Subject: Robot for floating concrete floors

We supply floor-finishing machines to contractors and hire yards, who add them to their own fleets. Their crews still walk behind heavy machines for hours, on concrete that has only just taken its first set. We want a tracked robot that does this work by radio control. It carries a round float pan of 880 mm on an arm that swings through 220 degrees and lifts the pan clear for travel.

It should finish a strip 2 m wide in one pass and leave no track prints behind. The pan must keep working where the slab rises or falls by 20 mm under it.

The robot has to pass a doorway 1 m wide and stand on a hoist platform 2.5 m long. It should weigh no more than 300 kg, because fresh slabs and site hoists both set limits. It should travel at 0.4 m/s or more, climb a ramp of 1 in 8, turn on the spot and be craned from floor to floor.

Our customers already charge 51.2 V lithium batteries, so please stay with that voltage. We need 4 hours of floating on one charge, with no more than 4 kW of installed drive power.

The machine gets splashed with cement paste, stands in the rain and is washed down every evening. People work close by, so the stop function must meet category 3 of ISO 13849, and nobody should be able to reach the turning pan from above.

We expect to sell 100 a year. The works cost should stay below 18,000 euros each, with little money tied up in tooling. How and where the parts are made is up to you.

# The design

**What the slab and the doorway decide**

The 880 mm pan needs a guard. At 886 mm across, the guard is the widest thing on the robot and still passes the 1 m door. Two such pans side by side, at 1.76 m, would not. The 2 m strip therefore comes from swinging. With the pan's centre 1,061 mm from the slew axis, 35 degrees to each side covers it. The pan's edge curves up, so only its flat sole of 404 mm radius counts: 2 × (1,061 × sin 35° + 404) = 2,025 mm.

The tracks are 800 mm wide over their belts. If the robot backs away from its work with the pan trailing, each sweep passes over both prints.

**A cabinet that stands still**

The cabinet could turn with the boom, as on an excavator. Its rear corner lies about 640 mm from the slew axis, so it would swing 240 mm past the tracks and into walls. The supply to both tracks would also have to cross the slew axis.

I fix the cabinet to the hull and let the boom swing under its overhang. The battery at the rear stays a counterweight, and only the head's nine cables cross the axis. The boom can't turn full circle, but 220 degrees doesn't ask for that.

I estimate 216 kg for chassis, cabinet and battery, 46 kg for the boom and 84 kg for the head with pan. With the boom square to the side, the chassis holds with 216 × 0.39 = 84 kg m about the outer wheels. The lifted head pulls with 84 × 0.67 = 56 kg m.

**Tracks sized by turning on the spot**

Turning asks more of the tracks than the ramp does. At friction 0.8, 660 mm of ground contact and a gauge of 600 mm, each belt needs 0.8 × 3,394 × 0.66 / 4 / 0.6 = 747 N. At the cord's radius of 87.5 mm that is 65 N m. A 500 W servo motor with a 60:1 right-angle reducer gives 1.6 × 60 × 0.9 = 86 N m, and 0.46 m/s at 50 rpm.

The belt's pull, up to 3.5 kN, would overhang the reducer's shaft. Each sprocket hub therefore runs in two 6008 bearings in its own housing, and the reducer carries little of that pull. The outer bearing sees 3.5 × 101.5 / 51 = 7.0 kN.

Upright tubes inside the 4 mm hull wall, on each side of the housing, carry the moment to floor and deck. A screw pushes the idler up to 17 mm forward to tighten the belt. Backed off, it lets the idler slide 33 mm back, so that the belt comes off.

**Swinging 84 kg at a metre's reach**

A stalled pan drags with 400 × 0.5 × 1.06 = 212 N m. Bringing the head (84 × 1.06² = 94 kg m²) to 40 degrees a second in 0.3 s takes another 220 N m. The same motor and reducer as on the tracks, with an 18-tooth pinion on a 120-tooth slewing ring, give 400:1. The drive is limited to 450 N m, with 900 N m for short peaks. One gearmotor used three times means buying 300 a year of one type.

Pinion and ring run in grease inside a pear-shaped case whose seal wipes the turntable. Switches end the swing at 110 degrees each way, and polyurethane buffers stand some 8 degrees beyond.

**Nine cables that bend and don't twist**

A straight run down the slew axis has at most 313 mm, from the guide's grommet to the boom's base. At 110 degrees that is 350 degrees a metre. Torsion cables take 180 to 360, so no margin is left. Instead the cables stand on edge as a flat band, which winds on and off a fixed drum in the boom's root. The band's middle bends at 75 mm, and the thickest cable allows 7.5 × 9 = 67.5 mm.

**A head that rests lightly on the slab**

A parallel linkage would keep the pan level while it lifts, at the price of more pivots. The pan needs a gimbal anyway to follow the slab, so one hinge is enough. The arm lies level at work and rises 15 degrees for travel.

Lifting from the slab, with all 84 kg taken at the pan's axis, needs 84 × 9.81 × 600 / 182 = 2.7 kN from a 4 kN screw actuator. The arm's two 50 × 30 × 3 tubes bear about 19 MPa where the actuator's posts stand.

A rigid actuator would either press the whole head onto the slab or lift it off. Its rear eye therefore hangs on a spring of 124 N/mm with 16 mm of travel, which is 16 × 600 / 182 = 53 mm at the pan. In mid-stroke the spring takes 9.5 × 124 × 182 / 600 = 357 N off the pan. The head's frame lies nearer the pivot than the pan does, so I estimate that about 400 N stays on the slab. A sensor reads the link, and the controller lowers the head until the link stands there.

**Turning the pan**

At 400 N, friction 0.5 and a mean radius of 0.293 m, reckoned safely over the full 880 mm, the pan needs 59 N m, or 0.68 kW at 110 rpm. A 2.3 kW motor with a 20:1 reducer gives 135 N m and up to 150 rpm. The reserve is for sticky concrete.

Two 6011 bearings take the side loads. A cast-iron spider carries four blades, whose leading edges push into lugs on the pan. The pan twists off once four screws are out.

**What 100 a year and 18,000 euros allow**

Pressed or die-cast bodies would need tools that 100 robots can't repay. Frames are laser-cut, folded or sawn steel, welded. Covers are 2 to 3 mm aluminium, which also saves mass. The slewing ring's seats are milled after welding, because the welds pull the plate.

Only the track wheels and sprocket drums are injection moulded: 24 and 4 a robot make 2,400 and 400 a year. They are glass-filled polypropylene, which takes up hardly any water, so damp doesn't loosen the bearings. Creep and warmth may still ease the 0.08 mm press fit; the grip that remains must be worked out before release. The spider needs one sand-casting pattern, and the pan is spun.

**Battery, stop and water**

A 51.2 V, 100 Ah battery stands in the cabinet. Stop button, key, radio stop and charging plug act on a two-channel safety relay. It has the drives brake, then takes away their torque and opens the contactor, and the spring brakes close.

The three drives in the hull are IP65. Lid and rear wall close on foam tape, with spacers that set its squeeze. The hull drains through four holes in its floor.

**Assembly and service**

The welded hull takes the track frames, slew drive and track drives first, then belts and outer wheels. Ring, turntable and boom follow, with the cable loop built on the bench and slid in from behind. The head is pinned on, and the cabinet comes down over the boom while the cables are led up through its guide.

The battery comes out at the rear, the electrical panel lifts out under the lid, and the three hull drives lie under the screwed front deck.

**Check against the brief**

- Pan 880 mm, swing 220 degrees, strip 2 m: met, 2,025 mm.
- Track prints: the sweep covers them; the finish is to be tested.
- Slab 20 mm up or down: met, with 26 mm each way from mid-stroke. The load on the slab changes by about 11 N a mm until the actuator follows.
- Doorway 1 m: met, 886 mm. Platform 2.5 m: met, about 2.22 m with the pan lifted, over the isolator's key.
- Speed 0.4 m/s: met, 0.46 m/s.
- Ramp 1 in 8 (7 degrees): met. It asks 3,394 × 0.124 / 2 = 210 N of each belt, and the motors give 86 / 0.0875 = 983 N. The lifted pan hangs clear of ramps up to about 9 degrees. A steeper one pushes it up, and the actuator then clears the boom's roof by only about 4 mm.
- Turning on the spot: met, 65 of 86 N m at friction 0.8.
- Mass 300 kg: missed. My sum is about 346 kg, the price of steel frames and a 40 kg battery. Before release, lighter frames for head, boom and hull must bring it down to 300 kg, at a higher cost. Tipping is then to be worked out afresh, on the level and across the ramp, with the longer arm that the guard needs.
- Craning: four M12 threads take 500 kg swivel rings; to be proof-loaded. They sit only about 310 mm above the floor, so it must first be worked out whether the robot hangs upright.
- 51.2 V: met. Installed power 4 kW: met, 3 × 0.5 + 2.3 + 0.1 = 3.9 kW.
- Four hours: 0.9 × 5.12 / 1.1 = 4.2 h, a thin margin; to be tested.
- Category 3 stop: the relay is rated for it; the whole circuit is to be validated.
- Pan guarded from above: missed at the rear. The guard is cut off 242 mm behind the pan's axis, so up to 198 mm of the pan lies bare beside the boom. Elsewhere guard and head's base are closed plates. Slots 47 mm wide in the guard and a 110 × 150 mm window in the base would save 1.7 kg, but the slots would let a hand through, and so would the window, which an arm reaches through the hood's open back. Before release the guard must become a full circle. To clear the tracks' front corners this needs an arm about 100 mm longer, which makes the robot 2.32 m long; the reach distances are then to be tested. The model doesn't have these changes yet: it still has the heavier frames, the shorter arm and the cut-off guard.
- Splash, rain and washing: to be tested. The model shows no seal at the joints of side panels and front wall, and the disc drive behind them isn't IP65. These joints need tape or sealant first.
- Works cost below 18,000 euros: not shown, because not costed. Parts and labour must be priced before release. Shared gearmotors, cut and welded frames and few moulds serve it.

Two more weak spots remain. The cable loop's life rests on calculation and needs an endurance run. The work lamp clears the belts by only about 8 mm at the ends of lift and tensioner; its bracket must be redrawn to hold it farther off.

design.py (build123d, millimetres) builds the pieces and their assembly, and ends with product, the parts list, where each made piece names the folder of its shop programs. Its other words: bodies: what moves as one, the first standing still; joins: how the copies of a body hold; joints: a tree, each at 0 in the pose drawn; stops: copies that meet at the end of a range; loops: pins that close a linkage; couples: gears, screws, belts and cables; rolls: how it runs on the floor; springs: their two ends; cables: drawn only; order: each copy with the way it comes from, and how far; show: about six seconds of the product at work; along: threaded on before the wire is fixed; slings: cloth or cord fast to two bodies; bends: pressed aside as the other moves; yearly: how many are made in a year; spec: the ratings, loads, sizes and flows of such a product; drives: what moves each axis; tools: tool points with their payload. Part 1 of 6:

FILE: design.py
"""Tracked concrete floating robot: a battery cabinet on rubber tracks, a boom that swings 220 degrees, and a lifting head with an 880 mm pan."""

import math
from functools import cache

from build123d import *

# The origin lies on the floor under the slew axis; x points to the head. Outlines of upright plates are (x, z).

SIDES = (-1, 1)  # right, left

# ---- Screws
CLEAR = {3: 3.4, 4: 4.5, 5: 5.5, 6: 6.6, 8: 9, 10: 11, 12: 13.5}
PITCH = {3: 0.5, 4: 0.7, 5: 0.8, 6: 1, 8: 1.25, 10: 1.5, 12: 1.75}
PANEL_HOLE, PANEL_THREAD = 22.5, 22  # IEC 60947-5-1 panel hole, M22 x 1.5
LEAD, VENT_D = 0.5, 4.5  # lead-in chamfer; hole that vents a tube as it is welded shut
EDGE_BREAK = 0.3  # on the free edges of the guard, the turntable and the large covers, cut by their programs
NUT_HOLE, NUT_L, NUT_PLAIN = {4: 6, 5: 7}, {4: 10, 5: 11}, 4  # rivet nuts, which grip walls of 0.5 to 3; thicker walls are tapped
SEAT_FIT = 0.02  # on metal seats, a bearing's turning ring is so much tight and its standing ring so much loose
END_FLOAT = 1  # the reducer's shaft alone locates a hub or the spindle: the outer rings are free by so much at pilot and lip
SEAL_LEAD, SEAL_LEAD_L = 2, 4.5  # DIN 3760 lead-in, up which a seal's lip climbs
COUNTERBORE, DOWEL_D, DOWEL_L, DOWEL_FIT = 14, 8, 20, 0.015  # for an M8 head; ISO 2338 m6 dowels
COVER_PLAY, LID_PLAY = 0.6, 1  # on each side, for the coat and the welds' pull, where a cover goes over a frame
SEAL_W, SEAL_T, SEAL_GAP, WALL_SPACER_D = 22, 3, 2, 10  # the rear wall's foam tape, the gap that it is squeezed into, and the spacers that set it
TAPE_W, TAPE_T, TAPE_GAP, LID_SPACER_D = 10, 6, 4, 9  # the same for the lid; at 0.2 N a mm the tape lifts the lid by 0.8 at most

# ---- Hull
HULL_Y, HULL_T, BELLY_Z, REAR_X = 188, 4, 112, -579
HULL_IN = HULL_Y - HULL_T
DECK_Z, DECK_T, STEP_X = 345, 8, 170
FRONT_Z, FRONT_T, BROW_X, NOSE_X, NOSE_Z, CHIN_X = 304, 2, 536, 570, 224, 470
TUBE, TUBE_WALL, TUBE_R = 25, 2.5, 4  # square tube of the cabinet frame and the ledgers
LEDGER_Y, LEDGER_END = HULL_IN - TUBE / 2, 533
FRONT_SCREW_X, DECK_HANDLE_X, NOSE_T = 243, 470, 3
NOSE_SCREW, TAB_W, TAB_LOW = (522, 293), 20, 282
STRIP_X, STRIP_Y, STRIP_W, STRIP_T, STRIP_SCREW_X = (-269, STEP_X), 177, 26, 1.5, (-256, -159, 160)
STERN_Z, HULL_RIB_X = BELLY_Z + 2 * HULL_T, -426.5  # an upright tube stiffens the tub on each side of a final drive
DRAIN_D, DRAINS = 10, [(x, s * 140) for x in (-555, 450) for s in SIDES]
HANDLE_PITCH, HANDLE_H, HANDLE_W, HANDLE_FOOT = 100, 36, 18, 6
TRAY_X, TRAY_Y, TRAY_Z, TRAY_T, TRAY_SCREW_Y = (252, 428), 156, 150, 3, 60
CLEAT_SCREW_X, CLEAT_Z = (-177, -13, 158), 180
CLEAT = (16, 44, 10)  # holds the cables along the tub's wall
PORT_Z = 318
SOCKET_AT = (-465, PORT_Z)  # service sockets
REAR_LIFTING, FRONT_LIFTING_X, LIFTING_PAD, LIFTING_T, LIFTING_D = (-519, PORT_Z), 505, (40, 34), 20, 12  # plugged threads behind the hatches and in the front deck
FRONT_LIFTING = [(FRONT_LIFTING_X, s * (HULL_IN - TUBE - LIFTING_PAD[1] / 2)) for s in SIDES]
DECK_WINDOW, DECK_BORE, DECK_SLOT = (-450, 200, 250), 210, (-301, 30, 250)

# ---- Running gear
TRACK_Y, BELT_W, BELT_T, RIB_H, RIB_W, RIB_PAD = 300, 200, 9, 6, 15, 67
LUG_H, LUG_ROOT, LUG_TIP, LUG_W, HORN_Y, HORN_H = 14, 22, 14, 18, (38, 57), 18
WHEEL_D, WHEEL_W, WHEEL_IN, WHEEL_WALL, WHEEL_WEB, WHEEL_RING, WHEEL_RIBS = 140, 34, 58, 4, 15, 36, 8
WHEEL_PITCH, WHEEL_MID, WHEEL_HUB, WHEEL_PRESS = 165, -16, (1, 33), 0.08
AXLE_Z = WHEEL_D / 2 + BELT_T + RIB_H
ROAD_X = [WHEEL_MID + k * WHEEL_PITCH for k in range(-2, 3)]
IDLER, DRIVE = (470, 212), (-487, 198)  # the belt's cord is 2500 long
B6004, B6008, B6011 = (20, 42, 12), (40, 68, 15), (55, 90, 18)  # bore, outside, width
HUB_SEAL, SPINDLE_SEAL, PINION_SEAL = (48, 62, 8), (65, 80, 8), (40, 52, 7)  # DIN 3760 shaft seals
PLAIN_BUSH = (16, 18, 12)  # ISO 3547
AXLE_D, SEAT_Y, END_TAP = 25, WHEEL_IN + WHEEL_WEB - B6004[2], 16
WHEEL_STACK = 2 * B6004[2] + WHEEL_WALL  # a bearing on each side of the wheel's web
AXLE_END = SEAT_Y + WHEEL_STACK - 0.2
BEAM_X, BEAM_W, BEAM_T, BEAM_Z, BEAM_EDGE, LOBE_R = (-388, 362), 94, 4, 158, 123, 24
RIGGER_X = [x + WHEEL_PITCH / 2 for x in ROAD_X[:-1]]
RIGGER_W, RIGGER_H, RIGGER_WALL, RIGGER_R, RIGGER_Z, RIGGER_Y = 20, 40, 3, 4.5, 212, 317
FOOT_SIZE, FOOT_PAD, FOOT_T, FOOT_PITCH = (62, 84), (58, 80), 8, (42, 64)
FOOT_HOLE, FOOT_SLOT = DOWEL_D + 0.1, (DOWEL_D + 4, DOWEL_D + 0.3)  # over the rear and the front dowel
SLIDER_W, SLIDER_H, SLIDER_WALL, SLIDER_R, SLIDER_X = 80, 40, 4, 6, (275, 496)  # it slides 17 forward and 33 back
GUIDE_X, CLAMP_X = (248, 362), (305, 345)
GUIDE_NOTCH = (262, 190)  # lets the key through to a foot screw
SLIDER_TOP, SLIDER_PLAY = IDLER[1] + SLIDER_H / 2, (2, 1.5)  # in width and height, for four coats, the raw tube and the welds' pull
REST_X, REST_W, REST_T, REST_GAP = (296, 352), 76, 8, 0.2  # the slider lies two coats off its rests and the guide's inner flank
GUIDE_Y, GUIDE_Z = TRACK_Y + SLIDER_PLAY[0] / 2 - REST_GAP, SLIDER_TOP + SLIDER_PLAY[1] - REST_GAP
TENSION_X, TENSION_Y, TENSION_LUG, TENSION_T, PAD_X, PAD_T = 310, 24, 24, 20, 404, 12
TENSION_Z = GUIDE_Z + BEAM_T + TENSION_LUG / 2
SPROCKET_D, SPROCKET_T, SPROCKET_TEETH, SPROCKET_PCD, SPROCKET_BORE = 166, 20, 11, 94, 50
DRUM_W, DRUM_WALL = 26, 4
DRUM_SLEEVE_D = 13  # steel sleeves take the screws' clamping force past the plastic
HUB_FLANGE, HUB_FLANGE_T, HUB_COLLAR, HUB_ROOM = 116, 12, HUB_SEAL[0], 32
HOUSING_D, HOUSING_L, HOUSING_FLANGE, HOUSING_FLANGE_T, HOUSING_LIP = 82, 82, 120, 10, 12
END_WASHER_D, END_WASHER_T = 42, 8

# ---- Servo motors and reducers, to catalogue sizes
SMALL_MOTOR = (80, 150, 70, 90, 19, 35, 6)  # flange, length, pilot, bolt circle, shaft, shaft length, screw
BIG_MOTOR = (130, 255, 110, 145, 22, 55, 8)
SMALL_GEAR = (90, 80, 6, 100, 25, 40, 8, 3)  # flange, pilot, pilot length, bolt circle, shaft, shaft length, DIN 6885 key width, key height over the shaft
BIG_GEAR = (120, 110, 7, 130, 35, 58, 10, 3)
GEAR_DEPTH, GEAR_REACH, BIG_GEAR_L = 95, 75, 150
SMALL_RATIO, BIG_RATIO = 60, 20
MOTOR_FLANGE_T, KEYWAY_PLAY = 10, 0.3

# ---- Slew
TABLE_D, TABLE_Z, TABLE_T, SKIRT_H, SKIRT_T = 500, 389, 8, 30, 3
RING_PCD, RING_SCREWS = 320, 10  # inside the roots of the ring's teeth
RING_BORE, RING_RACE, RING_SPIGOT, RING_H, RING_STEP, RING_IN_PCD, RING_IN_SCREWS = 226, 290, 348, 33, 5, 256, 12
REGISTER, REGISTER_PLAY = 1, 0.06  # the ring's seats in deck and turntable are milled after welding, and centre it
RING_Z = DECK_Z - REGISTER
MODULE, RING_TEETH, PINION_TEETH, FACE_W, BACKLASH = 3, 120, 18, 28, 0.2
PINION_X = -MODULE * (RING_TEETH + PINION_TEETH) / 2
SPACER_T, SPACER_GRIP, PINION_HUB, PINION_POCKET = 20, 11.5, PINION_SEAL[0], 30
SPACER_SCREWS = [(x, s * y) for x, y in ((-46, 66), (-10, 144)) for s in SIDES]  # from the pinion's axis, outside the turntable
SPACER_DOWELS = [(-20, s * 105) for s in SIDES]
CASE_GAP, CASE_H, CASE_LAND, CASE_GRIP, LIP_PRESS = 4, 28.5, 3.5, 7, 0.5  # the gear case under the turntable, and the seal on its edge
GREASE_R, GREASE_ANGLE = 181, 120  # the turntable's nipple stands over the mesh when the boom is swung 60 degrees left
SLEW_GEAR_Z, CASE_TOP = DECK_Z - DECK_T - SPACER_T, DECK_Z + STRIP_T + CASE_H
SLEW_RANGE, LIMIT_R, LIMIT_ANGLE, CAM_W, CAM_T = 110, 205, 135, 20, 8  # limit switches and cam

# ---- Boom
BOOM_Y, BOOM_TOP_Y, BOOM_TOP, CREASE_Z, COVER_T = 118.5, 99, 641.5, 568, 2
COVER_Y = BOOM_Y + COVER_PLAY  # inside of the covers
TAIL_X, SEAM_FOOT, SEAM_TOP, SEAM_GAP, COVER_Z = -129.5, -106, 8, 1.5, 391
BOOM_TIP, BOOM_TIP_TOP, BOOM_JAW = (702, 520), 686, (413, 422)
KEEL_X, KEEL_Z = (337, 367), 365
COVER_SCREWS, TAIL_SCREWS = [(387, 405), (680, 537)], [(-63, 527), (-115, 403)]
PLATE_AT, PLATE_SIZE, PLATE_PITCH = (38, 474), (104, 67), (94, 57)
CHEEK_T, CHEEK_TOP, CHEEK_WINDOWS = 6, 560, [(38, 476, 70, 120), (182, 462, 160, 96), (400, 512, 130, 56), (520, 520, 70, 44)]
CHEEK_IN = BOOM_Y - CHEEK_T
BASE_X, BASE_T, BASE_SCREWS = (-110, 250), 8, [(x, y) for x in (-85, -10, 60, 215) for y in (-85, 85)]
TIE, TIE_WALL, TIE_R, BOOM_TIES = 40, 3, 5, [(290, 535), (385, 445)]
LEDGE_X, LEDGE_W, LEDGE_Y, LEDGE_T, TIE_HOLES, TIE_HOLE_D = 480, 30, 56, 4, (66, 102), 5  # the head's cables are tied to this ledge
BUNDLE_Z, BUNDLE_ROLL = 489, [(365, 85, 1.4), (415, 40, 1.2)]  # they pass between the ties, left of the actuator; x, roll and spread of the bundle on the way
PIVOT, PIN_D, PIN_HEAD, PIN_HEAD_T, PIN_PLAY, PIN_CENTRE = (461, 394), 20, 30, 4, 0.04, 9
BUSH_D, BUSH_PRESS, BUSH_L, BUSH_FLANGE, BUSH_FLANGE_T = 25, 0.04, 22, 32, 2
FORK_GAP, FORK_T, EYE_D, EYE_R, ACTUATOR_L = 24, 8, 12, 15, 420
ACTUATOR_TILT = 2.5  # nose down, so that its tube stays under the boom's roof when a ramp pushes the lifted head up
CLEVIS_GAP, CLEVIS_L, FLOAT_ROD_D, FLOAT_ROD_L, FLOAT_WASHER = 12, 48, PLAIN_BUSH[0], 120, (17, 50, 3)  # DIN 71752 clevis, ISO 7379 shoulder screw, DIN 9021 washer
FLOAT_TRAVEL, CUP_D, CUP_BORE, CUP_GRIP = 16, 50, 42, 60  # the sprung link on which the head floats
SPRING_WIRE, SPRING_D, SPRING_COILS, SPRING_FREE, SPRING_L = 7, 40, 5.5, 82.5, 65  # 124 N/mm; 700 MPa in the coils at full stroke
SENSOR_X, SENSOR_SIZE, SENSOR_PITCH, SENSOR_ARM = 95, (36, 22, 50), 30, (70, 255, 20)  # the landing sensor looks at the float rod's washer, 65 to 49 away
NECK_D, NECK_HOLE, NECK_Z, GUIDE_D, GUIDE_LOW, GUIDE_BORE, GUIDE_FLANGE, GUIDE_FLANGE_T, GUIDE_PCD = 38, 48, 592, 74, 660, 32, 104, 6, 89
# The head's cables in the guide and on the ledge: diameter, and radius and angle from the bundle's middle
BUNDLE = {"U": (9, 5.8, 60), "V": (9, 5.8, 180), "W": (9, 5.8, 300), "brake": (5, 11.5, 230), "encoder": (6, 11.5, 130), "lift": (6, 11.5, -10), "lift gauge": (4, 11.5, 24), "lamp": (4, 11.5, 264),
          "sensor": (4, 11.5, 96)}
BUNDLE_R, GROMMET_D, GROMMET_H, GROMMET_ANGLE = max(r + d / 2 for d, r, _ in BUNDLE.values()), 40, 14, 11

# ---- Slew loop: in the boom's root the head's cables stand on edge as one flat band, which winds on and off a fixed drum
BAND = ("bead", "sensor", "encoder", "lift gauge", "lower gap", "U", "V", "W", "upper gap", "lift", "brake", "lamp")  # from the floor up; the clamps' screws pass through the gaps
BEAD_D, BAND_GAP, SLEEVE_T = 6, 6, 1
LANE_D = {name: BUNDLE[name][0] if name in BUNDLE else BEAD_D if name == "bead" else BAND_GAP for name in BAND}
LANE_Z = {name: sum(LANE_D[below] + SLEEVE_T for below in BAND[:k]) + SLEEVE_T + LANE_D[name] / 2 for k, name in enumerate(BAND)}
BAND_T, BAND_H = max(LANE_D.values()) + 2 * SLEEVE_T, sum(d + SLEEVE_T for d in LANE_D.values()) + SLEEVE_T
LOOP_R, LOOP_ANGLE = 75, 200  # where the band's middle leaves the drum's clamp
LOOP_FRONT, LOOP_BEND, LOOP_GAP, LOOP_EASE = 146, 88, 0.5, (150, 215)  # how it lies with the boom straight; where it leaves the left wall for the front clamp
LOOP_X, LOOP_Y, LOOP_T, LOOP_LIFT, LOOP_STUD = (-122, 258), 107, 1.5, 30, 7  # the tray's inside, the sheet of tray and drum, and the tray's standoffs
LOOP_Z, LOOP_FEET = TABLE_Z + BASE_T + LOOP_LIFT + LOOP_T, [(x, s * y) for x, y in ((-102, 94), (240, 72)) for s in SIDES]
JAW_W, JAW_T, JAW_R, JAW_LOW, JAW_CREST, JAW_SQUEEZE = 20, 10, 3, 4, 2, 0.3  # half a clamp
JAW_X, NUT_SLOT, NUT_SUNK = 240, (13, 8.2), 4.5  # the front clamp's place; the slot that keeps a thin M5 nut from turning
SPOOL_R, SPOOL_WRAP, SPOOL_TOP, SPOOL_FLANGE_T, KEY_HOLE = LOOP_R - JAW_T, 270, 597, 3, 14  # the drum
COLLAR_D, COLLAR_TOP, COLLAR_Z, COLLAR_PLAY, LOCK_HOLE = 57, 634, 622, 0.2, 5.2  # its hub's collar on the guide's neck
FAN_Z = 610  # below this the cables fan out to their lanes

# ---- Head, measured from the lift pivot: u along the arm, w square to it
LIFT, LIFT_RANGE, DISC_TURN, PAN_ROLL = 15, (-1, 19), -9, -3
ARM_U, ARM_W, ARM_H, ARM_WALL, ARM_R, ARM_Y, ARM_MID = (-24, 700), 30, 50, 3, 4, 108.5, 2
ARM_IN, ARM_TOP, ARM_LOW = ARM_Y - ARM_W, ARM_MID + ARM_H / 2, ARM_MID - ARM_H / 2
PIVOT_TUBE_D, PIVOT_TUBE_Y = 32, CHEEK_IN - BUSH_FLANGE_T - 0.6
HEAD_TIE_U, POST_PIN, ARM_HANDLE_U = 335, (351, 106), 338
DISC_U, GUARD_W, GUARD_T, GUARD_R, GUARD_CUT, GUARD_RIM, RIM_T = 600, -258, 4, 443, 358, 20, 4
GUARD_BEND, GUARD_RELIEF, RIM_BLEND = 5, 8, 10
NOTCH_U, RIB_T, RIB_END = 735, 4, 14
RIB_X, RIB_Y, RIB_DEPTH = (-192, 125), 385, 48  # from the disc's axis
STRINGER_X, STRINGER_Y, STRINGER_DEPTH, STRINGER_HEEL = 410, 130, 42, 18
EAR_U, EAR_Y, EAR_REACH, EAR_W, CLAMP_SIZE, CLAMP_T = (422, 612), 148, 178, 50, (76, 64), 4
HANGER_T, HANGER, HANGER_WINDOW = 6, [(380, GUARD_W), (715, GUARD_W), (690, ARM_LOW), (380, ARM_LOW)], (535, -135, 230, 150)
HEAD_BASE_U, HEAD_BASE_T = (372, 765), 6
HOOD_Y, HOOD_TOP_Y, HOOD_TOP, HOOD_CREASE, HOOD_LOW, HOOD_SILL = ARM_Y + COVER_PLAY, 69, 247, 190, -253, 22
HOOD_TAIL, HOOD_HEEL, HOOD_TOE, HOOD_BROW = 182, 359, 775, (802, 113)
HOOD_BACK, HOOD_FRONT, HOOD_WINDOW = (412, 507, 528), (775, 739), (82, 172)
ARM_SCREWS, HANGER_SCREWS = [(198, ARM_MID), (508, ARM_MID)], [(400, -237), (515, -237)]
LAMP_AT, LAMP_Y, LAMP_D, LAMP_L, LAMP_TILT, LAMP_SCREWS = (210, -78), -82, 44, 100, 17, (62, 86)  # drawn up into the hood, so that it sweeps clear of the belts
BRACKET_Y, BRACKET_T = -26, 8
BRACKET_FOOT, BRACKET_SLOT = [(286, -141), (253, -184), (260, -211), (274, -217), (308, -212)], ((274, -184), 32, 8, 53)
CARTRIDGE_D, CARTRIDGE_H, CARTRIDGE_SPIGOT, CARTRIDGE_NOSE, CARTRIDGE_GRIP, CARTRIDGE_TAP = 148, 85, 104, 20, 28, 18
SPINDLE_D, SPINDLE_ROOM, SPINDLE_PAST = 62, 44, 16
GIMBAL_W, GIMBAL_D, GIMBAL_H, GIMBAL_PIN, FLOAT = -328, 92, 28, 16, 6.5
SPIDER_D, SPIDER_TOP, SPIDER_SEAT, SPIDER_CORE, SOCKET_D, SOCKET_R, BOSS_R, BOSS_Z = 126, 24, -25, 74, 38, 104, 84, -18
TRUNNION_L, GIMBAL_BUSH_R, CAP_T, NIPPLE_ANGLE = 32, 32.6, 2, 45
KEEPER, KEEPER_T, KEEPER_R, KEEPER_PITCH, KEEPER_TAP = (48, 20), 3, 65.5, 32, 11  # a plate shuts each trunnion's bore
KEEPER_PAD, KEEPER_PAD_R, KEEPER_PAD_Z = (20, 54), 59.5, 11  # the cast pad that is milled flat for it
HEX_AF, STUB_D, STUB_R, SPOKE_R, SPOKE_SCREWS = 22, 20, (58, 105), 365, (190, 330)
BLADE_R, BLADE_W, BLADE_T, BAR_R, BAR_W, BAR_T = (115, 395), 140, 3, (150, 370), 25, 10
PAN_D, PAN_T, PAN_EDGE_R, PAN_EDGE_ANGLE = 880, 3, 38, 72
PAN_LUG_R, PAN_LUG_L, PAN_LUG_W, PAN_LUG_H, PAN_LAP, PAN_PLAY, PAN_SCREW_HOLE = 290, 150, 30, 11, 20, 1.5, 8
PAN_LEAD, PAN_LEAD_ANGLE = 3, 30  # the lug's mouth
SOLE = -PIVOT[1] - GIMBAL_W  # the pan's sole, from the gimbal's centre
SPOKE_Z = SOLE + PAN_T + BLADE_T + BAR_T + HEX_AF / 2
CARTRIDGE_TOP = GUARD_W + CARTRIDGE_H

# ---- Cabinet
PANEL_T, PANEL_LOW, WALL_X, SOFFIT_Z, NOSE_WALL_X, ROOF_Z = 2, 284, -272, 718, 57, 836.5
LAND_Z, LAND_T, LAND_W = ROOF_Z - TAPE_GAP, 2, 14  # the flat rim on which the lid seals
MOUTH_X, MOUTH_Y = (REAR_X, NOSE_WALL_X - LAND_W), 159  # its opening, through which the electrical panel goes
POST_Y, RAIL_Z, FRAME_TOP = HULL_Y - TUBE / 2, SOFFIT_Z + TUBE, LAND_Z - LAND_T
REAR_POST_X, FRONT_POST_X, NOSE_POST_X = REAR_X + TUBE / 2, WALL_X - TUBE / 2, NOSE_WALL_X - TUBE / 2
CROSS_X, CROSS_SCREW_Y, BROW_T = (FRONT_POST_X, -73), 145, 3
SHOE_L, SHOE_W, SHOE_T, SHOE_HOLE = 62, 36, 8, 48
TOP_SCREW_X, TOP_SCREW_Z, MID_SCREW_X, NOSE_SCREW_Z = (-566, -375, -154), 820, -154, 774
REAR_SCREW_Z, FRONT_SCREW_Z, HULL_SCREWS = 574, (412, 646), [(-154, 330), (158, 330)]
HATCH_SCREWS = [(REAR_POST_X, 372), (-401, 330)]
WALL_SCREW_Z, BROW_SCREW_Z = (385, 575, 698), 798
PLUGS, PLUG_HOLE = [(-515, 777), (-422, 777)], 22
LID_X, LID_T, LID_BEND, LID_LOW, LID_SCREW_X = (-601, 61), 3, 4, 826, (-467, -61)
BEACON_AT, ANTENNA_AT, KEY_AT = (14, 0), (13, -125), (20, 676)
STANDOFF_L, STANDOFF_STUD = 35, 15  # the stud passes wall and spacer, and fills the rivet nut's thread
DOOR_T, DOOR_BEVEL, DOOR_Z, DOOR_SCREW_Y = 2, 21, (125, 820), 120
BACK_X, BACK_Y, BACK_TOP, BACK_LIP = REAR_X - SEAL_GAP, HULL_Y - 1, 738, 14  # the sealed wall behind the rear panel
STERN_SCREW_Z, BACK_SCREW_Z = (135, 230), (410, 510, 610, 700)
DOOR_X = BACK_X - PANEL_T - STANDOFF_L
DOOR_SCREW_Z = (DECK_Z - DECK_T - TUBE / 2, SOFFIT_Z + TUBE / 2)
SWITCH_X, SWITCH_Z, SWITCH_BOX, SWITCH_HOLE = -613, 770, (304, 50), 44  # the switches stand on the frame and look through the rear panel
STOP_AT, ISOLATOR_AT, CHARGE_AT = [(y, SWITCH_Z) for y in (0, 125, -100)]
HATCH_FRAME, HATCH_FRAME_T, HATCH, HATCH_T, HATCH_WINDOW = (REAR_X, -393, 286, 381), 5, (-577, -409, 290, 363), 2, (-490, PORT_Z, 110, 38)
HATCH_HANDLE = (-515, 345)
BUFFER_W, BUFFER_T, BUFFER_Z, BUFFER_SCREW_Z = 30, 32, (408, 550), (432, 526)

# ---- Electrics
BATTERY_X, BATTERY, POLE_AT, POLE_H, BAR_ROD_Y, CLAMP_BAR = -450, (240, 290, 340), (-350, 70), 15, 168, (50, 25, 4)
BATTERY_STOP, BATTERY_PLAY, BATTERY_PAD = (90, 12, 4), 1, (280, 34, 3)
CHARGE_PORT = (-350, -102)
SHELF_Y, SHELF_T = MOUTH_Y - 1, 3
SHELF_Z = RAIL_Z + SHELF_T
SHELF_HOLES = [(-339, 0, 74, 260), (0, 0, 60, 60)]
TRIM_T, TRIM_LIP = 1.5, 4  # rubber trims on the edges that cables pass
UNIT_FOOT_T, TERMINAL_D, TERMINAL_L, HEAVY_Z = 3, 12, 8, 28
# Each unit: its length, width and height; its terminals on top (x, y); and those on its ends (side, y, and a plug's diameter)
UNITS = {"Servo drive": ((150, 100, 34), {"supply": (-40, -25), "motor": (-40, 25), "can in": (0, -25), "can out": (0, 25), "stop in": (40, -25), "stop out": (40, 25)}, {}),
         "Disc drive": ((180, 120, 44), {"plus": (-60, -25), "minus": (-60, -45), "can in": (-10, -40), "can out": (-60, 0), "stop in": (50, 45), "stop out": (-60, 20), "encoder": (50, -15),
                                         "brake": (50, -45)}, {"motor": (1, -45, 26)}),
         "Fuse": ((70, 40, 38), {}, {"in": (1, 0), "out": (-1, 0)}),
         "Control fuse": ((50, 24, 20), {"in": (7, 0), "out": (-7, 0)}, {}),
         "Contactor": ((76, 56, 46), {"coil": (10, 0), "tap": (-18, 0)}, {"in": (-1, 0), "out": (1, 0)}),
         "Bus bar": ((70, 90, 38), {"disc plus": (12, 32), "disc minus": (12, 16), "right": (12, -32), "left": (-12, 32), "slew": (-12, 16), "converter": (-12, -32)},
                     {"plus": (1, 24), "minus": (1, -20)}),
         "Converter": ((110, 50, 30), {"plus": (-30, 0), "minus": (-10, 0), "out": (30, 0)}, {}),
         "Safety relay": ((100, 100, 24), {"stop": (-26, 40), "key": (-26, 22), "drives": (-26, 2), "contactor": (0, 31), "charger": (26, 40), "board": (-26, -36), "radio": (26, -36)}, {}),
         "Receiver": ((76, 50, 26), {"link": (-18, 0), "aerial": (0, 0), "stop": (18, 0)}, {})}
SMALL_DRIVE, SMALL_DRIVES = UNITS["Servo drive"][0], [(sum(TRAY_X) / 2, y) for y in (-104, 104, 0)]  # right track, left track, slew
SHELF_UNITS = {"Fuse": (-450, 136), "Control fuse": (-528, 14), "Contactor": (-442, 46), "Bus bar": (-445, -50), "Converter": (-480, -133), "Disc drive": (-176, 45), "Safety relay": (-10, 88),
               "Receiver": (1, -70)}
BOARD, BOARD_T, BOARD_AT, BOARD_INSET, BOARD_LIFT = (160, 100), 1.6, (-180, -85), 5, 8
# The board's plugs: the middle of each, from the board's middle
BOARD_PLUGS = {"beacon": (-24, -42), "lamp": (-6, -42), "supply": (30, -42), "lift": (54, -42), "safety": (46, 4),
               "can": (-58, 42), "service": (-40, 42), "left limit": (-22, 42), "right limit": (-4, 42), "sensor": (14, 42), "lift gauge": (32, 42), "radio": (52, 42)}


# ======== Shared features ========

UP, DOWN, FORE, AFT, LEFT, RIGHT = (0, 0, 1), (0, 0, -1), (1, 0, 0), (-1, 0, 0), (0, 1, 0), (0, -1, 0)
ON_BASE = (Align.CENTER, Align.CENTER, Align.MIN)


def spot(at, way=UP, x=None):
    """A place whose z points along way."""
    return Plane(origin=at, z_dir=way, x_dir=x or (LEFT if way[0] else FORE)).location


def polar(r, angle):
    return r * math.cos(math.radians(angle)), r * math.sin(math.radians(angle))


def circle_of(d, count, first=0):
    return [polar(d / 2, first + k * 360 / count) for k in range(count)]


def outline(points, mode=Mode.ADD):
    """A polygon in the open sketch."""
    turn = sum(a[0] * b[1] - a[1] * b[0] for a, b in zip(points, [*points[1:], points[0]]))
    return Polygon(*(points if turn > 0 else points[::-1]), align=None, mode=mode)


def span(x0, x1, y0, y1, r=0, mode=Mode.ADD):
    """A rectangle between limits in the open sketch."""
    with Locations(((x0 + x1) / 2, (y0 + y1) / 2)):
        RectangleRounded(x1 - x0, y1 - y0, r, mode=mode) if r else Rectangle(x1 - x0, y1 - y0, mode=mode)


def window(x, y, length, width, r=10):
    span(x - length / 2, x + length / 2, y - width / 2, y + width / 2, r, Mode.SUBTRACT)


def holes(points, d):
    with Locations(*points):
        Circle(d / 2, mode=Mode.SUBTRACT)


def rod(places, d, z0, z1, mode=Mode.ADD):
    """A cylinder from z0 to z1 at each place, in the open part."""
    with Locations(*[place * Pos(0, 0, z0) for place in places]):
        Cylinder(d / 2, z1 - z0, align=ON_BASE, mode=mode)


def drill(places, d, reach=10):
    """Holes that run reach to each side of their places."""
    rod(places, d, -reach, reach, Mode.SUBTRACT)


def block(x0, x1, y0, y1, z0, z1, mode=Mode.ADD):
    with Locations(((x0 + x1) / 2, (y0 + y1) / 2, z0)):
        Box(x1 - x0, y1 - y0, z1 - z0, align=ON_BASE, mode=mode)


HERE = [Location()]


def chamfered(profile):
    """The corners of a profile; a third number breaks that corner by so much."""
    out = []
    for before, (r, z, *c), after in zip([profile[-1], *profile], profile, [*profile[1:], profile[0]]):
        for other in (before, after) if c else ():
            far = math.dist((r, z), other[:2])
            out.append((r + (other[0] - r) * c[0] / far, z + (other[1] - z) * c[0] / far))
        out += [] if c else [(r, z)]
    return out


def turned(profile, mode=Mode.ADD, rounds=()):
    """Revolves a half section (r, z) about z in the open part. rounds: corners (r, z, radius) that are filleted."""
    with BuildSketch(Plane.XZ) as half:
        outline(chamfered(profile))
        for r, z, radius in rounds:
            fillet(vertices().sort_by_distance((r, z, 0))[0], radius)
    return revolve(half.sketch, Axis.Z, mode=mode)


def tap_blind(places, d, depth):
    """Tapped blind holes, drilled three pitches deeper than the thread."""
    core, floor = (d - PITCH[d]) / 2, depth + 3 * PITCH[d]
    with BuildPart() as hole:
        turned([(0, 0), (d / 2, 0), (d / 2, -depth), (core, -depth), (core, -floor), (0, -floor - 0.6 * core)])
    with Locations(*places):
        add(hole.part, mode=Mode.SUBTRACT)


def box_tube(w, h, wall, r, x0, x1):
    """Rectangular tube along x, w along y and h along z, in the open part."""
    with BuildSketch(Plane.YZ.offset(x0)) as section:
        RectangleRounded(w, h, r)
        RectangleRounded(w - 2 * wall, h - 2 * wall, r - wall, mode=Mode.SUBTRACT)
    extrude(section.sketch, x1 - x0)


def seal_lead(seal, z):
    """The two corners (r, z) of the cone that begins at z and leads a seal onto its track."""
    return (seal[0] / 2 - SEAL_LEAD, z), (seal[0] / 2, z + SEAL_LEAD_L)


def keyway_depth(gear):
    return gear[4] / 2 + gear[7] + KEYWAY_PLAY


def keyway(gear, z0, z1):
    """DIN 6885 hub keyway, toward +x."""
    block(0, keyway_depth(gear), -gear[6] / 2, gear[6] / 2, z0, z1, Mode.SUBTRACT)


def folded(facets, out, t, r, past=None):
    """One sheet in the open part. facets: flat outlines on one of its faces, each sharing an edge with an earlier one, where it is bent with inside radius r.
    The thickness t lies toward out of the first. past: how far beyond a bend's ends its facets are cut back."""
    normal = lambda f: sum((a.cross(b) for a, b in zip(f, f[1:] + f[:1])), Vector()).normalized()
    edges = lambda f: list(zip(f, f[1:] + f[:1]))
    facets = [[Vector(p) for p in f] for f in facets]
    if normal(facets[0]).dot(Vector(out)) < 0:
        facets[0].reverse()
    faces, bends = [Face(Wire.make_polygon(facets[0]))], []
    for k, facet in enumerate(facets[1:], 1):
        j, a, b = next((j, a, b) for j in range(k) for a, b in edges(facets[j]) if (a, b) in edges(facet) or (b, a) in edges(facet))
        if (a, b) in edges(facet):
            facet.reverse()
        faces.append(Face(Wire.make_polygon(facet)))
        n, m, along = normal(facets[j]), normal(facet), (b - a).normalized()
        angle, convex = n.get_angle(m), n.cross(m).dot(along) > 0
        back = (r if convex else r + t) * math.tan(math.radians(angle / 2))
        for i, inward in ((j, n.cross(along)), (k, along.cross(m))):
            p, q = a - along * (past or 3 * t), b + along * (past or 3 * t)
            faces[i] = max(faces[i].cut(Face(Wire.make_polygon([p, q, q + inward * back, p + inward * back]))).faces(), key=lambda f: f.area)
        bends.append((j, k, a, along, n, m, back, angle, convex))
    solids = [Solid.extrude(face, normal(facet) * t) for face, facet in zip(faces, facets)]
    for j, k, a, along, n, m, back, angle, convex in bends:
        start = a + n.cross(along) * back
        runs = [[(Vector(v) - p).dot(along) for v in faces[i].vertices() if (Vector(v) - p).cross(along).length < 1e-4] for i, p in ((j, start), (k, a + along.cross(m) * back))]
        p, q = start + along * max(map(min, runs)), start + along * min(map(max, runs))
        axis = Axis(start - n * r, along) if convex else Axis(start + n * (r + t), -along)
        solids.append(Solid.revolve(Face(Wire.make_polygon([p, q, q + n * t, p + n * t])), angle, axis))
    add(solids[0].fuse(*solids[1:]) if bends else solids[0])


def across(rows):
    """The facets of a strip that is symmetric in y, from rows (x, half width, z)."""
    return [[(a[0], -a[1], a[2]), (a[0], a[1], a[2]), (b[0], b[1], b[2]), (b[0], -b[1], b[2])] for a, b in zip(rows, rows[1:])]


def channel(y, side):
    """The facets of a channel: its web lies between the first two corners of the side's outline (x, z)."""
    return across([(side[0][0], y, side[0][1]), (side[1][0], y, side[1][1])]) + [[(x, s * y, z) for x, z in side] for s in SIDES]


def tray(x0, x1, y, top, low, relief):
    """The facets of a flat top with four edges folded down, which stop short of the corners."""
    corners = [Vector(x0, -y), Vector(x1, -y), Vector(x1, y), Vector(x0, y)]
    at = lambda p, z, toward=None: tuple(p + Vector(0, 0, z) + ((toward - p).normalized() * relief if toward else Vector()))
    skirts = [[at(a, top), at(b, top), at(b, top - relief), at(b, top - relief, a), at(b, low, a), at(a, low, b), at(a, top - relief, b), at(a, top - relief)]
              for a, b in zip(corners, corners[1:] + corners[:1])]
    return [[at(p, top) for p in corners], *skirts]


def roof(top_y, top_z, top_x, eave_y, eave_z, eave_x):
    """The facets of a flat top between two sloped shoulders."""
    return across([(x, top_y, top_z) for x in top_x]) + [[(x, s * top_y, top_z) for x in top_x] + [(x, s * eave_y, eave_z) for x in eave_x[::-1]] for s in SIDES]


def gear_outline(teeth):
    """Involute teeth of 20 degrees in the open sketch, the first on +x."""
    pitch = MODULE * teeth / 2
    base, root, tip = pitch * math.cos(math.radians(20)), pitch - 1.25 * MODULE, pitch + MODULE
    involute = lambda r: math.tan(math.acos(base / r)) - math.acos(base / r)
    half = lambda r: math.degrees((math.pi * MODULE / 2 - BACKLASH) / (2 * pitch) + involute(pitch) - involute(max(r, base)))
    low = max(base, root)
    edges = []
    for k in range(teeth):
        at = lambda r, side, k=k: Vector(polar(r, (k + (side > 1)) * 360 / teeth + (-1 if side > 1 else side) * half(r)))
        for side in SIDES:
            edges.append(Edge.make_three_point_arc(at(low, side), at((low + tip) / 2, side), at(tip, side)))
            edges += [Edge.make_line(at(root, side), at(low, side))] if low > root else []
        edges.append(Edge.make_three_point_arc(at(tip, -1), at(tip, 0), at(tip, 1)))
        edges.append(Edge.make_three_point_arc(at(root, 1), Vector(polar(root, (k + 0.5) * 360 / teeth)), at(root, 2)))
    face = Face(Wire(edges))
    add(face if face.normal_at().Z > 0 else -face)


def sector(r0, r1, a0, a1, mode=Mode.ADD):
    """A piece of a ring in the open sketch."""
    arc = lambda r, a, b: Edge.make_three_point_arc(polar(r, a), polar(r, (a + b) / 2), polar(r, b))
    add(Face(Wire([arc(r1, a0, a1), Edge.make_line(polar(r1, a1), polar(r0, a1)), arc(r0, a1, a0), Edge.make_line(polar(r0, a0), polar(r1, a0))])), mode=mode)


def mirrored_y(points, y):
    """Points (x, z) on both sides of the robot, facing outward."""
    return [spot((x, s * y, z), (0, s, 0)) for s in SIDES for x, z in points]


def handle_holes(x, y):
    return [(x + s * HANDLE_PITCH / 2, y) for s in SIDES]


def unit_holes(size, at):
    """The two screws of an electrical unit, in opposite corners of its foot."""
    return [(at[0] + s * (size[0] / 2 - 5), at[1] + s * (size[1] / 2 - 6)) for s in SIDES]


GEAR_HOLES, BIG_GEAR_HOLES = circle_of(SMALL_GEAR[3], 4, 45), circle_of(BIG_GEAR[3], 4, 45)
RING_HOLES, RING_IN_HOLES = circle_of(RING_PCD, RING_SCREWS, 90), circle_of(RING_IN_PCD, RING_IN_SCREWS, 15)
SPACER_HOLES, DECK_DOWELS = ([(PINION_X + a, b) for a, b in points] for points in (SPACER_SCREWS, SPACER_DOWELS))
SPROCKET_HOLES, CARTRIDGE_HOLES, GUIDE_HOLES = circle_of(SPROCKET_PCD, 6), circle_of(BIG_GEAR[3], 4), circle_of(GUIDE_PCD, 4, 45)
FOOT_SCREWS, FEET = [(a * FOOT_PITCH[0] / 2, b * FOOT_PITCH[1] / 2) for a in SIDES for b in SIDES], [(x, RIGGER_Z) for x in RIGGER_X]
FOOT_HOLES = [(x + a, z + b) for x, z in FEET for a, b in FOOT_SCREWS]
TRAY_SCREWS, CLEAT_SCREWS = [(x, s * TRAY_SCREW_Y) for x in TRAY_X for s in SIDES], [(x, CLEAT_Z) for x in CLEAT_SCREW_X]
STRIP_SCREWS = [(x, s * STRIP_Y) for s in SIDES for x in STRIP_SCREW_X]
STERN_Y = HULL_IN - RIGGER_W / 2
BACK_SCREWS = [(s * y, z) for s in SIDES for y, heights in ((STERN_Y, STERN_SCREW_Z), (POST_Y, BACK_SCREW_Z)) for z in heights]
DOOR_SCREWS = [(s * DOOR_SCREW_Y, z) for s in SIDES for z in DOOR_SCREW_Z]
LID_SCREWS = [(x, s * POST_Y) for x in LID_SCREW_X for s in SIDES]
SHOE_HOLES = [(x, s * (HULL_Y - SHOE_W / 2)) for x in (REAR_X + SHOE_HOLE, WALL_X - SHOE_HOLE) for s in SIDES]
LIMIT_HOLES = [polar(LIMIT_R, s * LIMIT_ANGLE) for s in SIDES]
PLATE_HOLES = [(PLATE_AT[0] + a * PLATE_PITCH[0] / 2, PLATE_AT[1] + b * PLATE_PITCH[1] / 2) for a in SIDES for b in SIDES]
BOARD_HOLES = [(a * (BOARD[0] / 2 - BOARD_INSET), b * (BOARD[1] / 2 - BOARD_INSET)) for a in SIDES for b in SIDES]
SHELF_SCREWS = [(x, s * CROSS_SCREW_Y) for x in (REAR_POST_X, *CROSS_X) for s in SIDES]
PANEL_SCREWS = [*[(x, TOP_SCREW_Z) for x in TOP_SCREW_X], (MID_SCREW_X, SOFFIT_Z + TUBE / 2), (NOSE_POST_X, NOSE_SCREW_Z), (REAR_POST_X, REAR_SCREW_Z),
                *[(FRONT_POST_X, z) for z in FRONT_SCREW_Z], *HULL_SCREWS]
DRIVE_HOLES = [hole for at in SMALL_DRIVES for hole in unit_holes(SMALL_DRIVE, at)]
UNIT_HOLES = [hole for name, at in SHELF_UNITS.items() for hole in unit_holes(UNITS[name][0], at)]
EAR_HOLES = [(u, s * EAR_Y) for u in EAR_U for s in SIDES]
LAMP_HOLES = [(LAMP_AT[0] + polar(r, LAMP_TILT)[0], LAMP_AT[1] + polar(r, LAMP_TILT)[1]) for r in LAMP_SCREWS]
SENSOR_HOLES = [(SENSOR_X + s * SENSOR_PITCH / 2, 0) for s in SIDES]
JAW_SCREW_Z, COLLAR_SCREWS = [LANE_Z["lower gap"], LANE_Z["upper gap"]], mirrored_y([(0, COLLAR_Z)], COLLAR_D / 2)

HEAD = Pos(PIVOT[0], 0, PIVOT[1]) * Rot(0, -LIFT, 0)
ROD_EYE = (HEAD * Pos(POST_PIN[0], 0, POST_PIN[1])).position
ACTUATOR = Pos(ROD_EYE) * Rot(0, ACTUATOR_TILT, 0) * Pos(-ACTUATOR_L, 0, 0)
ANCHOR = ACTUATOR.position
SPOOL = Rot(0, 0, LOOP_ANGLE)
CUP_X = (ANCHOR.X - CLEVIS_L - FLOAT_ROD_L + FLOAT_WASHER[2], ANCHOR.X - CLEVIS_L - FLOAT_TRAVEL)


# ======== Hull ========

@cache
def make_tub():
    floor, under_tab = BELLY_Z + HULL_T, NOSE_SCREW[0] - TAB_W / 2 - FRONT_T
    side = [(REAR_X, floor), (CHIN_X, floor), (CHIN_X, floor + 28), (NOSE_X, NOSE_Z), (BROW_X + 2, FRONT_Z - 2 * (FRONT_Z - NOSE_Z) / (NOSE_X - BROW_X)), (BROW_X - 3, FRONT_Z - FRONT_T),
            (under_tab, FRONT_Z - FRONT_T), (under_tab, FRONT_Z), (STEP_X, FRONT_Z), (STEP_X, DECK_Z), (REAR_X, DECK_Z)]
    with BuildPart() as tub:
        folded(channel(HULL_IN, side), DOWN, HULL_T, HULL_T)
        drill(mirrored_y([DRIVE], HULL_Y), SMALL_GEAR[1] + 0.3)
        drill(mirrored_y([(DRIVE[0] + a, DRIVE[1] + b) for a, b in GEAR_HOLES], HULL_Y), CLEAR[8])
        drill(mirrored_y(FOOT_HOLES, HULL_Y), CLEAR[8])
        drill(mirrored_y(FEET, HULL_Y), DOWEL_D)
        drill(mirrored_y(CLEAT_SCREWS, HULL_Y), CLEAR[5])
        drill([Pos(x, y, floor) for x, y in DRAINS], DRAIN_D)
        drill(mirrored_y([SOCKET_AT], HULL_Y), PANEL_HOLE)
        drill(mirrored_y([REAR_LIFTING], HULL_Y), CLEAR[LIFTING_D])
        drill(mirrored_y([NOSE_SCREW, *HULL_SCREWS, HATCH_SCREWS[1]], HULL_Y), 5)
    return tub.part


DECK_THREADS = [*RING_IN_HOLES, *SHOE_HOLES, *[(BATTERY_X, s * BAR_ROD_Y) for s in SIDES]]


@cache
def make_deck():
    with BuildPart() as deck:
        with BuildSketch():
            span(REAR_X, STEP_X, -HULL_IN, HULL_IN)
            window(DECK_WINDOW[0], 0, *DECK_WINDOW[1:], 40)
            window(DECK_SLOT[0], 0, *DECK_SLOT[1:])
            holes([(0, 0)], DECK_BORE)
            holes([(PINION_X, 0)], PINION_SEAL[1])
            holes(DECK_DOWELS, DOWEL_D)
            holes(STRIP_SCREWS, 5)
            holes(SPACER_HOLES, CLEAR[8])
            holes(DECK_THREADS, 8)
            holes(LIMIT_HOLES, 12)
        extrude(amount=DECK_T)
        rod(HERE, RING_RACE + REGISTER_PLAY, DECK_T - REGISTER, DECK_T, Mode.SUBTRACT)
    return deck.part


@cache
def make_stern_post():
    """Closes the tub's rear edge behind a final drive, and carries the rear wall."""
    with BuildPart() as post:
        box_tube(RIGGER_W, RIGGER_H, RIGGER_WALL, RIGGER_R, STERN_Z, DECK_Z - DECK_T)
        drill([Pos(z, 0, RIGGER_H / 2) for z in STERN_SCREW_Z], NUT_HOLE[5])
    return post.part


@cache
def make_hull_rib():
    """With the stern post it takes the belt's pull, 390 N m at most, as two forces of 3 kN to floor and deck."""
    with BuildPart() as rib:
        box_tube(TUBE, TUBE, TUBE_WALL, TUBE_R, STERN_Z, DECK_Z - DECK_T)
    return rib.part


@cache
def make_lifting_pad():
    """Takes an M12 swivel ring of 500 kg for hoisting from a spreader bar, lashing or towing. A front pad carries 110 kg, a rear one 60; the handles aren't for lifting."""
    with BuildPart() as pad:
        with BuildSketch():
            RectangleRounded(*LIFTING_PAD, 3)
            holes([(0, 0)], LIFTING_D)
        extrude(amount=LIFTING_T)
    return pad.part


@cache
def make_battery_stop():
    """Four on the deck shut the battery in; it lifts over the rear one."""
    with BuildPart() as stop:
        with BuildSketch():
            span(-BATTERY_STOP[0] / 2, BATTERY_STOP[0] / 2, 0, BATTERY_STOP[1])
        extrude(amount=BATTERY_STOP[2])
    return stop.part


@cache
def make_step_plate():
    with BuildPart() as step:
        with BuildSketch():
            span(-HULL_IN, HULL_IN, FRONT_Z - TUBE, DECK_Z - DECK_T)
        extrude(amount=HULL_T)
    return step.part


@cache
def make_nose_plate():
    """Closes the tub from its floor up to the nose."""
    floor = BELLY_Z + HULL_T
    with BuildPart() as nose:
        folded(across([(CHIN_X - 7, HULL_IN, floor), (CHIN_X - 7, HULL_IN, floor + 30), (NOSE_X - 8, HULL_IN, NOSE_Z + 1)]), FORE, NOSE_T, NOSE_T)
        chamfer(edges().filter_by(Axis.X).group_by(Axis.Z)[0], HULL_T)  # clears the tub's bends
    return nose.part


LEDGER_NUTS = [FRONT_SCREW_X, *[x for x, _ in handle_holes(DECK_HANDLE_X, 0)]]

@cache
def make_ledger():
    with BuildPart() as ledger:
        box_tube(TUBE, TUBE, TUBE_WALL, TUBE_R, STEP_X, LEDGER_END)
        drill([Pos(x, 0, TUBE / 2) for x in LEDGER_NUTS], NUT_HOLE[5])
        drill([spot((NOSE_SCREW[0], 0, NOSE_SCREW[1] - FRONT_Z + TUBE / 2), LEFT)], CLEAR[5], TUBE)  # room for the nose screw's tip, on either side
    return ledger.part


@cache
def make_rear_tie():
    with BuildPart() as tie:
        box_tube(TUBE, TUBE, TUBE_WALL, TUBE_R, RIGGER_W - HULL_IN, HULL_IN - RIGGER_W)
        drill([spot((s * DOOR_SCREW_Y, TUBE / 2, 0), LEFT) for s in SIDES], NUT_HOLE[5])
    return tie.part


@cache
def make_front_deck():
    """A tab on each side, just behind the brow, is screwed to the tub."""
    x0, x1, relief = NOSE_SCREW[0] - TAB_W / 2, NOSE_SCREW[0] + TAB_W / 2, FRONT_T
    edge = [(STEP_X + 1, HULL_Y), (x0 - relief, HULL_Y), (x0 - relief, HULL_IN), (x0, HULL_IN), (x0, HULL_Y), (x1, HULL_Y), (x1, HULL_IN), (x1 + relief, HULL_IN), (x1 + relief, HULL_Y), (BROW_X, HULL_Y)]
    top = [(x, y, FRONT_Z) for x, y in edge] + [(x, -y, FRONT_Z) for x, y in edge[::-1]]
    tabs = [[(x, s * HULL_Y, z) for x, z in chamfered([(x0, FRONT_Z), (x1, FRONT_Z), (x1, TAB_LOW, 5), (x0, TAB_LOW, 5)])] for s in SIDES]
    with BuildPart() as deck:
        folded([top, *across([(BROW_X, HULL_Y, FRONT_Z), (NOSE_X, HULL_Y, NOSE_Z)]), *tabs], UP, FRONT_T, FRONT_T, relief / 2)
        drill([Pos(x, s * LEDGER_Y, FRONT_Z) for s in SIDES for x in LEDGER_NUTS], CLEAR[5])
        drill([Pos(*at, FRONT_Z) for at in FRONT_LIFTING], CLEAR[LIFTING_D])
        drill(mirrored_y([NOSE_SCREW], HULL_Y), CLEAR[5])
    return deck.part


@cache
def make_tray_bearer():
    with BuildPart() as bearer:
        box_tube(TUBE, TUBE, TUBE_WALL, TUBE_R, -HULL_IN, HULL_IN)
        drill([Pos(s * TRAY_SCREW_Y, 0, TUBE / 2) for s in SIDES], NUT_HOLE[5])
    return bearer.part


@cache
def make_drive_tray():
    """Lies under the front deck, and lifts out between the ledgers."""
    with BuildPart() as plate:
        with BuildSketch():
            span(TRAY_X[0] - TUBE / 2, TRAY_X[1] + TUBE / 2, -TRAY_Y, TRAY_Y, 5)
            holes(TRAY_SCREWS, CLEAR[5])
            holes(DRIVE_HOLES, NUT_HOLE[4])
        extrude(amount=TRAY_T)
    return plate.part


# ======== Running gear ========

@cache
def make_track_beam():
    """An upturned channel; its lobes carry the axles."""
    low = AXLE_Z - LOBE_R
    with BuildPart() as beam:
        folded(channel(BEAM_W / 2, [(BEAM_X[0], BEAM_Z), (BEAM_X[1], BEAM_Z), (BEAM_X[1], low - 1), (BEAM_X[0], low - 1)]), DOWN, BEAM_T, BEAM_T)
        with BuildSketch(Plane.XZ):
            span(*BEAM_X, BEAM_EDGE, BEAM_Z + 1)
            for x in ROAD_X:
                span(x - LOBE_R, x + LOBE_R, AXLE_Z, BEAM_EDGE)
            fillet(vertices().filter_by(lambda v: v.Y == BEAM_EDGE and BEAM_X[0] < v.X < BEAM_X[1]), 15)
            with Locations(*[(x, AXLE_Z) for x in ROAD_X]):
                Circle(LOBE_R)
            holes([(x, AXLE_Z) for x in ROAD_X], AXLE_D + 0.3)
        extrude(amount=BEAM_W, both=True, mode=Mode.INTERSECT)
    return beam.part


OUTRIGGER_L, OUTRIGGER_POST_L = RIGGER_Y - HULL_Y - FOOT_T, RIGGER_Z - BEAM_Z


def mitred_tube(length):
    with BuildPart() as tube:
        box_tube(RIGGER_H, RIGGER_W, RIGGER_WALL, RIGGER_R, 0, length + RIGGER_H)
        split(bisect_by=Plane((length, 0, 0), z_dir=(-1, 1, 0)))
    return tube.part


@cache
def make_outrigger():
    return mitred_tube(OUTRIGGER_L)


@cache
def make_outrigger_post():
    return mitred_tube(OUTRIGGER_POST_L)


def foot_plate(slotted):
    """The end feet hang on dowels while the screws go in from outside; the dowel's hole also vents the tube. Its faces, and the tub under it, are masked from the powder."""
    with BuildPart() as foot:
        with BuildSketch():
            RectangleRounded(*FOOT_SIZE, 6)
            holes(FOOT_SCREWS, CLEAR[8])
            SlotOverall(*FOOT_SLOT, mode=Mode.SUBTRACT) if slotted else holes([(0, 0)], FOOT_HOLE)
        extrude(amount=FOOT_T)
    return foot.part


@cache
def make_locating_foot():
    """The rear foot, whose round hole places the track frame."""
    return foot_plate(False)


@cache
def make_outrigger_foot():
    """Its slot levels the frame, and leaves the welded pitch 2 mm each way."""
    return foot_plate(True)


@cache
def make_foot_pad():
    """Doubles the tub's wall behind a foot, and takes its screws."""
    with BuildPart() as pad:
        with BuildSketch():
            RectangleRounded(*FOOT_PAD, 6)
            holes(FOOT_SCREWS, 8)
            holes([(0, 0)], CLEAR[8])
        extrude(amount=FOOT_T)
    return pad.part


AXLE_SEAT = (B6004[0] - SEAT_FIT) / 2
AXLE = [(0, -AXLE_END), (AXLE_SEAT, -AXLE_END, LEAD), (AXLE_SEAT, -SEAT_Y), (AXLE_D / 2, -SEAT_Y), (AXLE_D / 2, SEAT_Y), (AXLE_SEAT, SEAT_Y), (AXLE_SEAT, AXLE_END, LEAD), (0, AXLE_END)]


@cache
def make_axle():
    with BuildPart() as axle:
        turned(AXLE)
        tap_blind([spot((0, 0, s * AXLE_END), (0, 0, s)) for s in SIDES], 8, END_TAP)
    return axle.part


@cache
def make_idler_guide():
    """Two set screws in its outer flank clamp the slider; it is tapped for either side."""
    side = [(GUIDE_X[0], GUIDE_Z), (GUIDE_X[1], GUIDE_Z), (GUIDE_X[1], BEAM_Z), (GUIDE_NOTCH[0], BEAM_Z), GUIDE_NOTCH, (GUIDE_X[0], GUIDE_NOTCH[1])]
    with BuildPart() as guide:
        folded(channel((SLIDER_W + SLIDER_PLAY[0]) / 2, side), UP, BEAM_T, BEAM_T)
        drill(mirrored_y([(x, IDLER[1]) for x in CLAMP_X], SLIDER_W / 2), 8)
    return guide.part


@cache
def make_tension_lug():
    with BuildPart() as lug:
        with BuildSketch():
            Rectangle(TENSION_LUG, TENSION_LUG)
            holes([(0, 0)], 10)
        extrude(amount=TENSION_T)
    return lug.part


@cache
def make_idler_slider():
    with BuildPart() as slider:
        box_tube(SLIDER_W, SLIDER_H, SLIDER_WALL, SLIDER_R, *SLIDER_X)
        drill([spot((IDLER[0], 0, 0), LEFT)], AXLE_D, SLIDER_W)
    return slider.part


@cache
def make_slider_rest():
    """Two stand under the slider and take the idler's leverage off the clamp screws. The guide is welded on over a shim, which sets the gap."""
    with BuildPart() as rest:
        with BuildSketch():
            span(-REST_W / 2, REST_W / 2, BEAM_Z, SLIDER_TOP - SLIDER_H - REST_GAP)
        extrude(amount=REST_T)
    return rest.part


@cache
def make_push_pad():
    with BuildPart() as pad:
        with BuildSketch():
            span(-SLIDER_W / 2 + SLIDER_R, SLIDER_W / 2 - SLIDER_R, SLIDER_TOP, TENSION_Z + 10)
            fillet(vertices().group_by(Axis.Y)[-1], 4)
        extrude(amount=PAD_T)
    return pad.part


DRAFT = math.tan(math.radians(1))
WHEEL_PARTING = WHEEL_WEB + WHEEL_WALL / 2
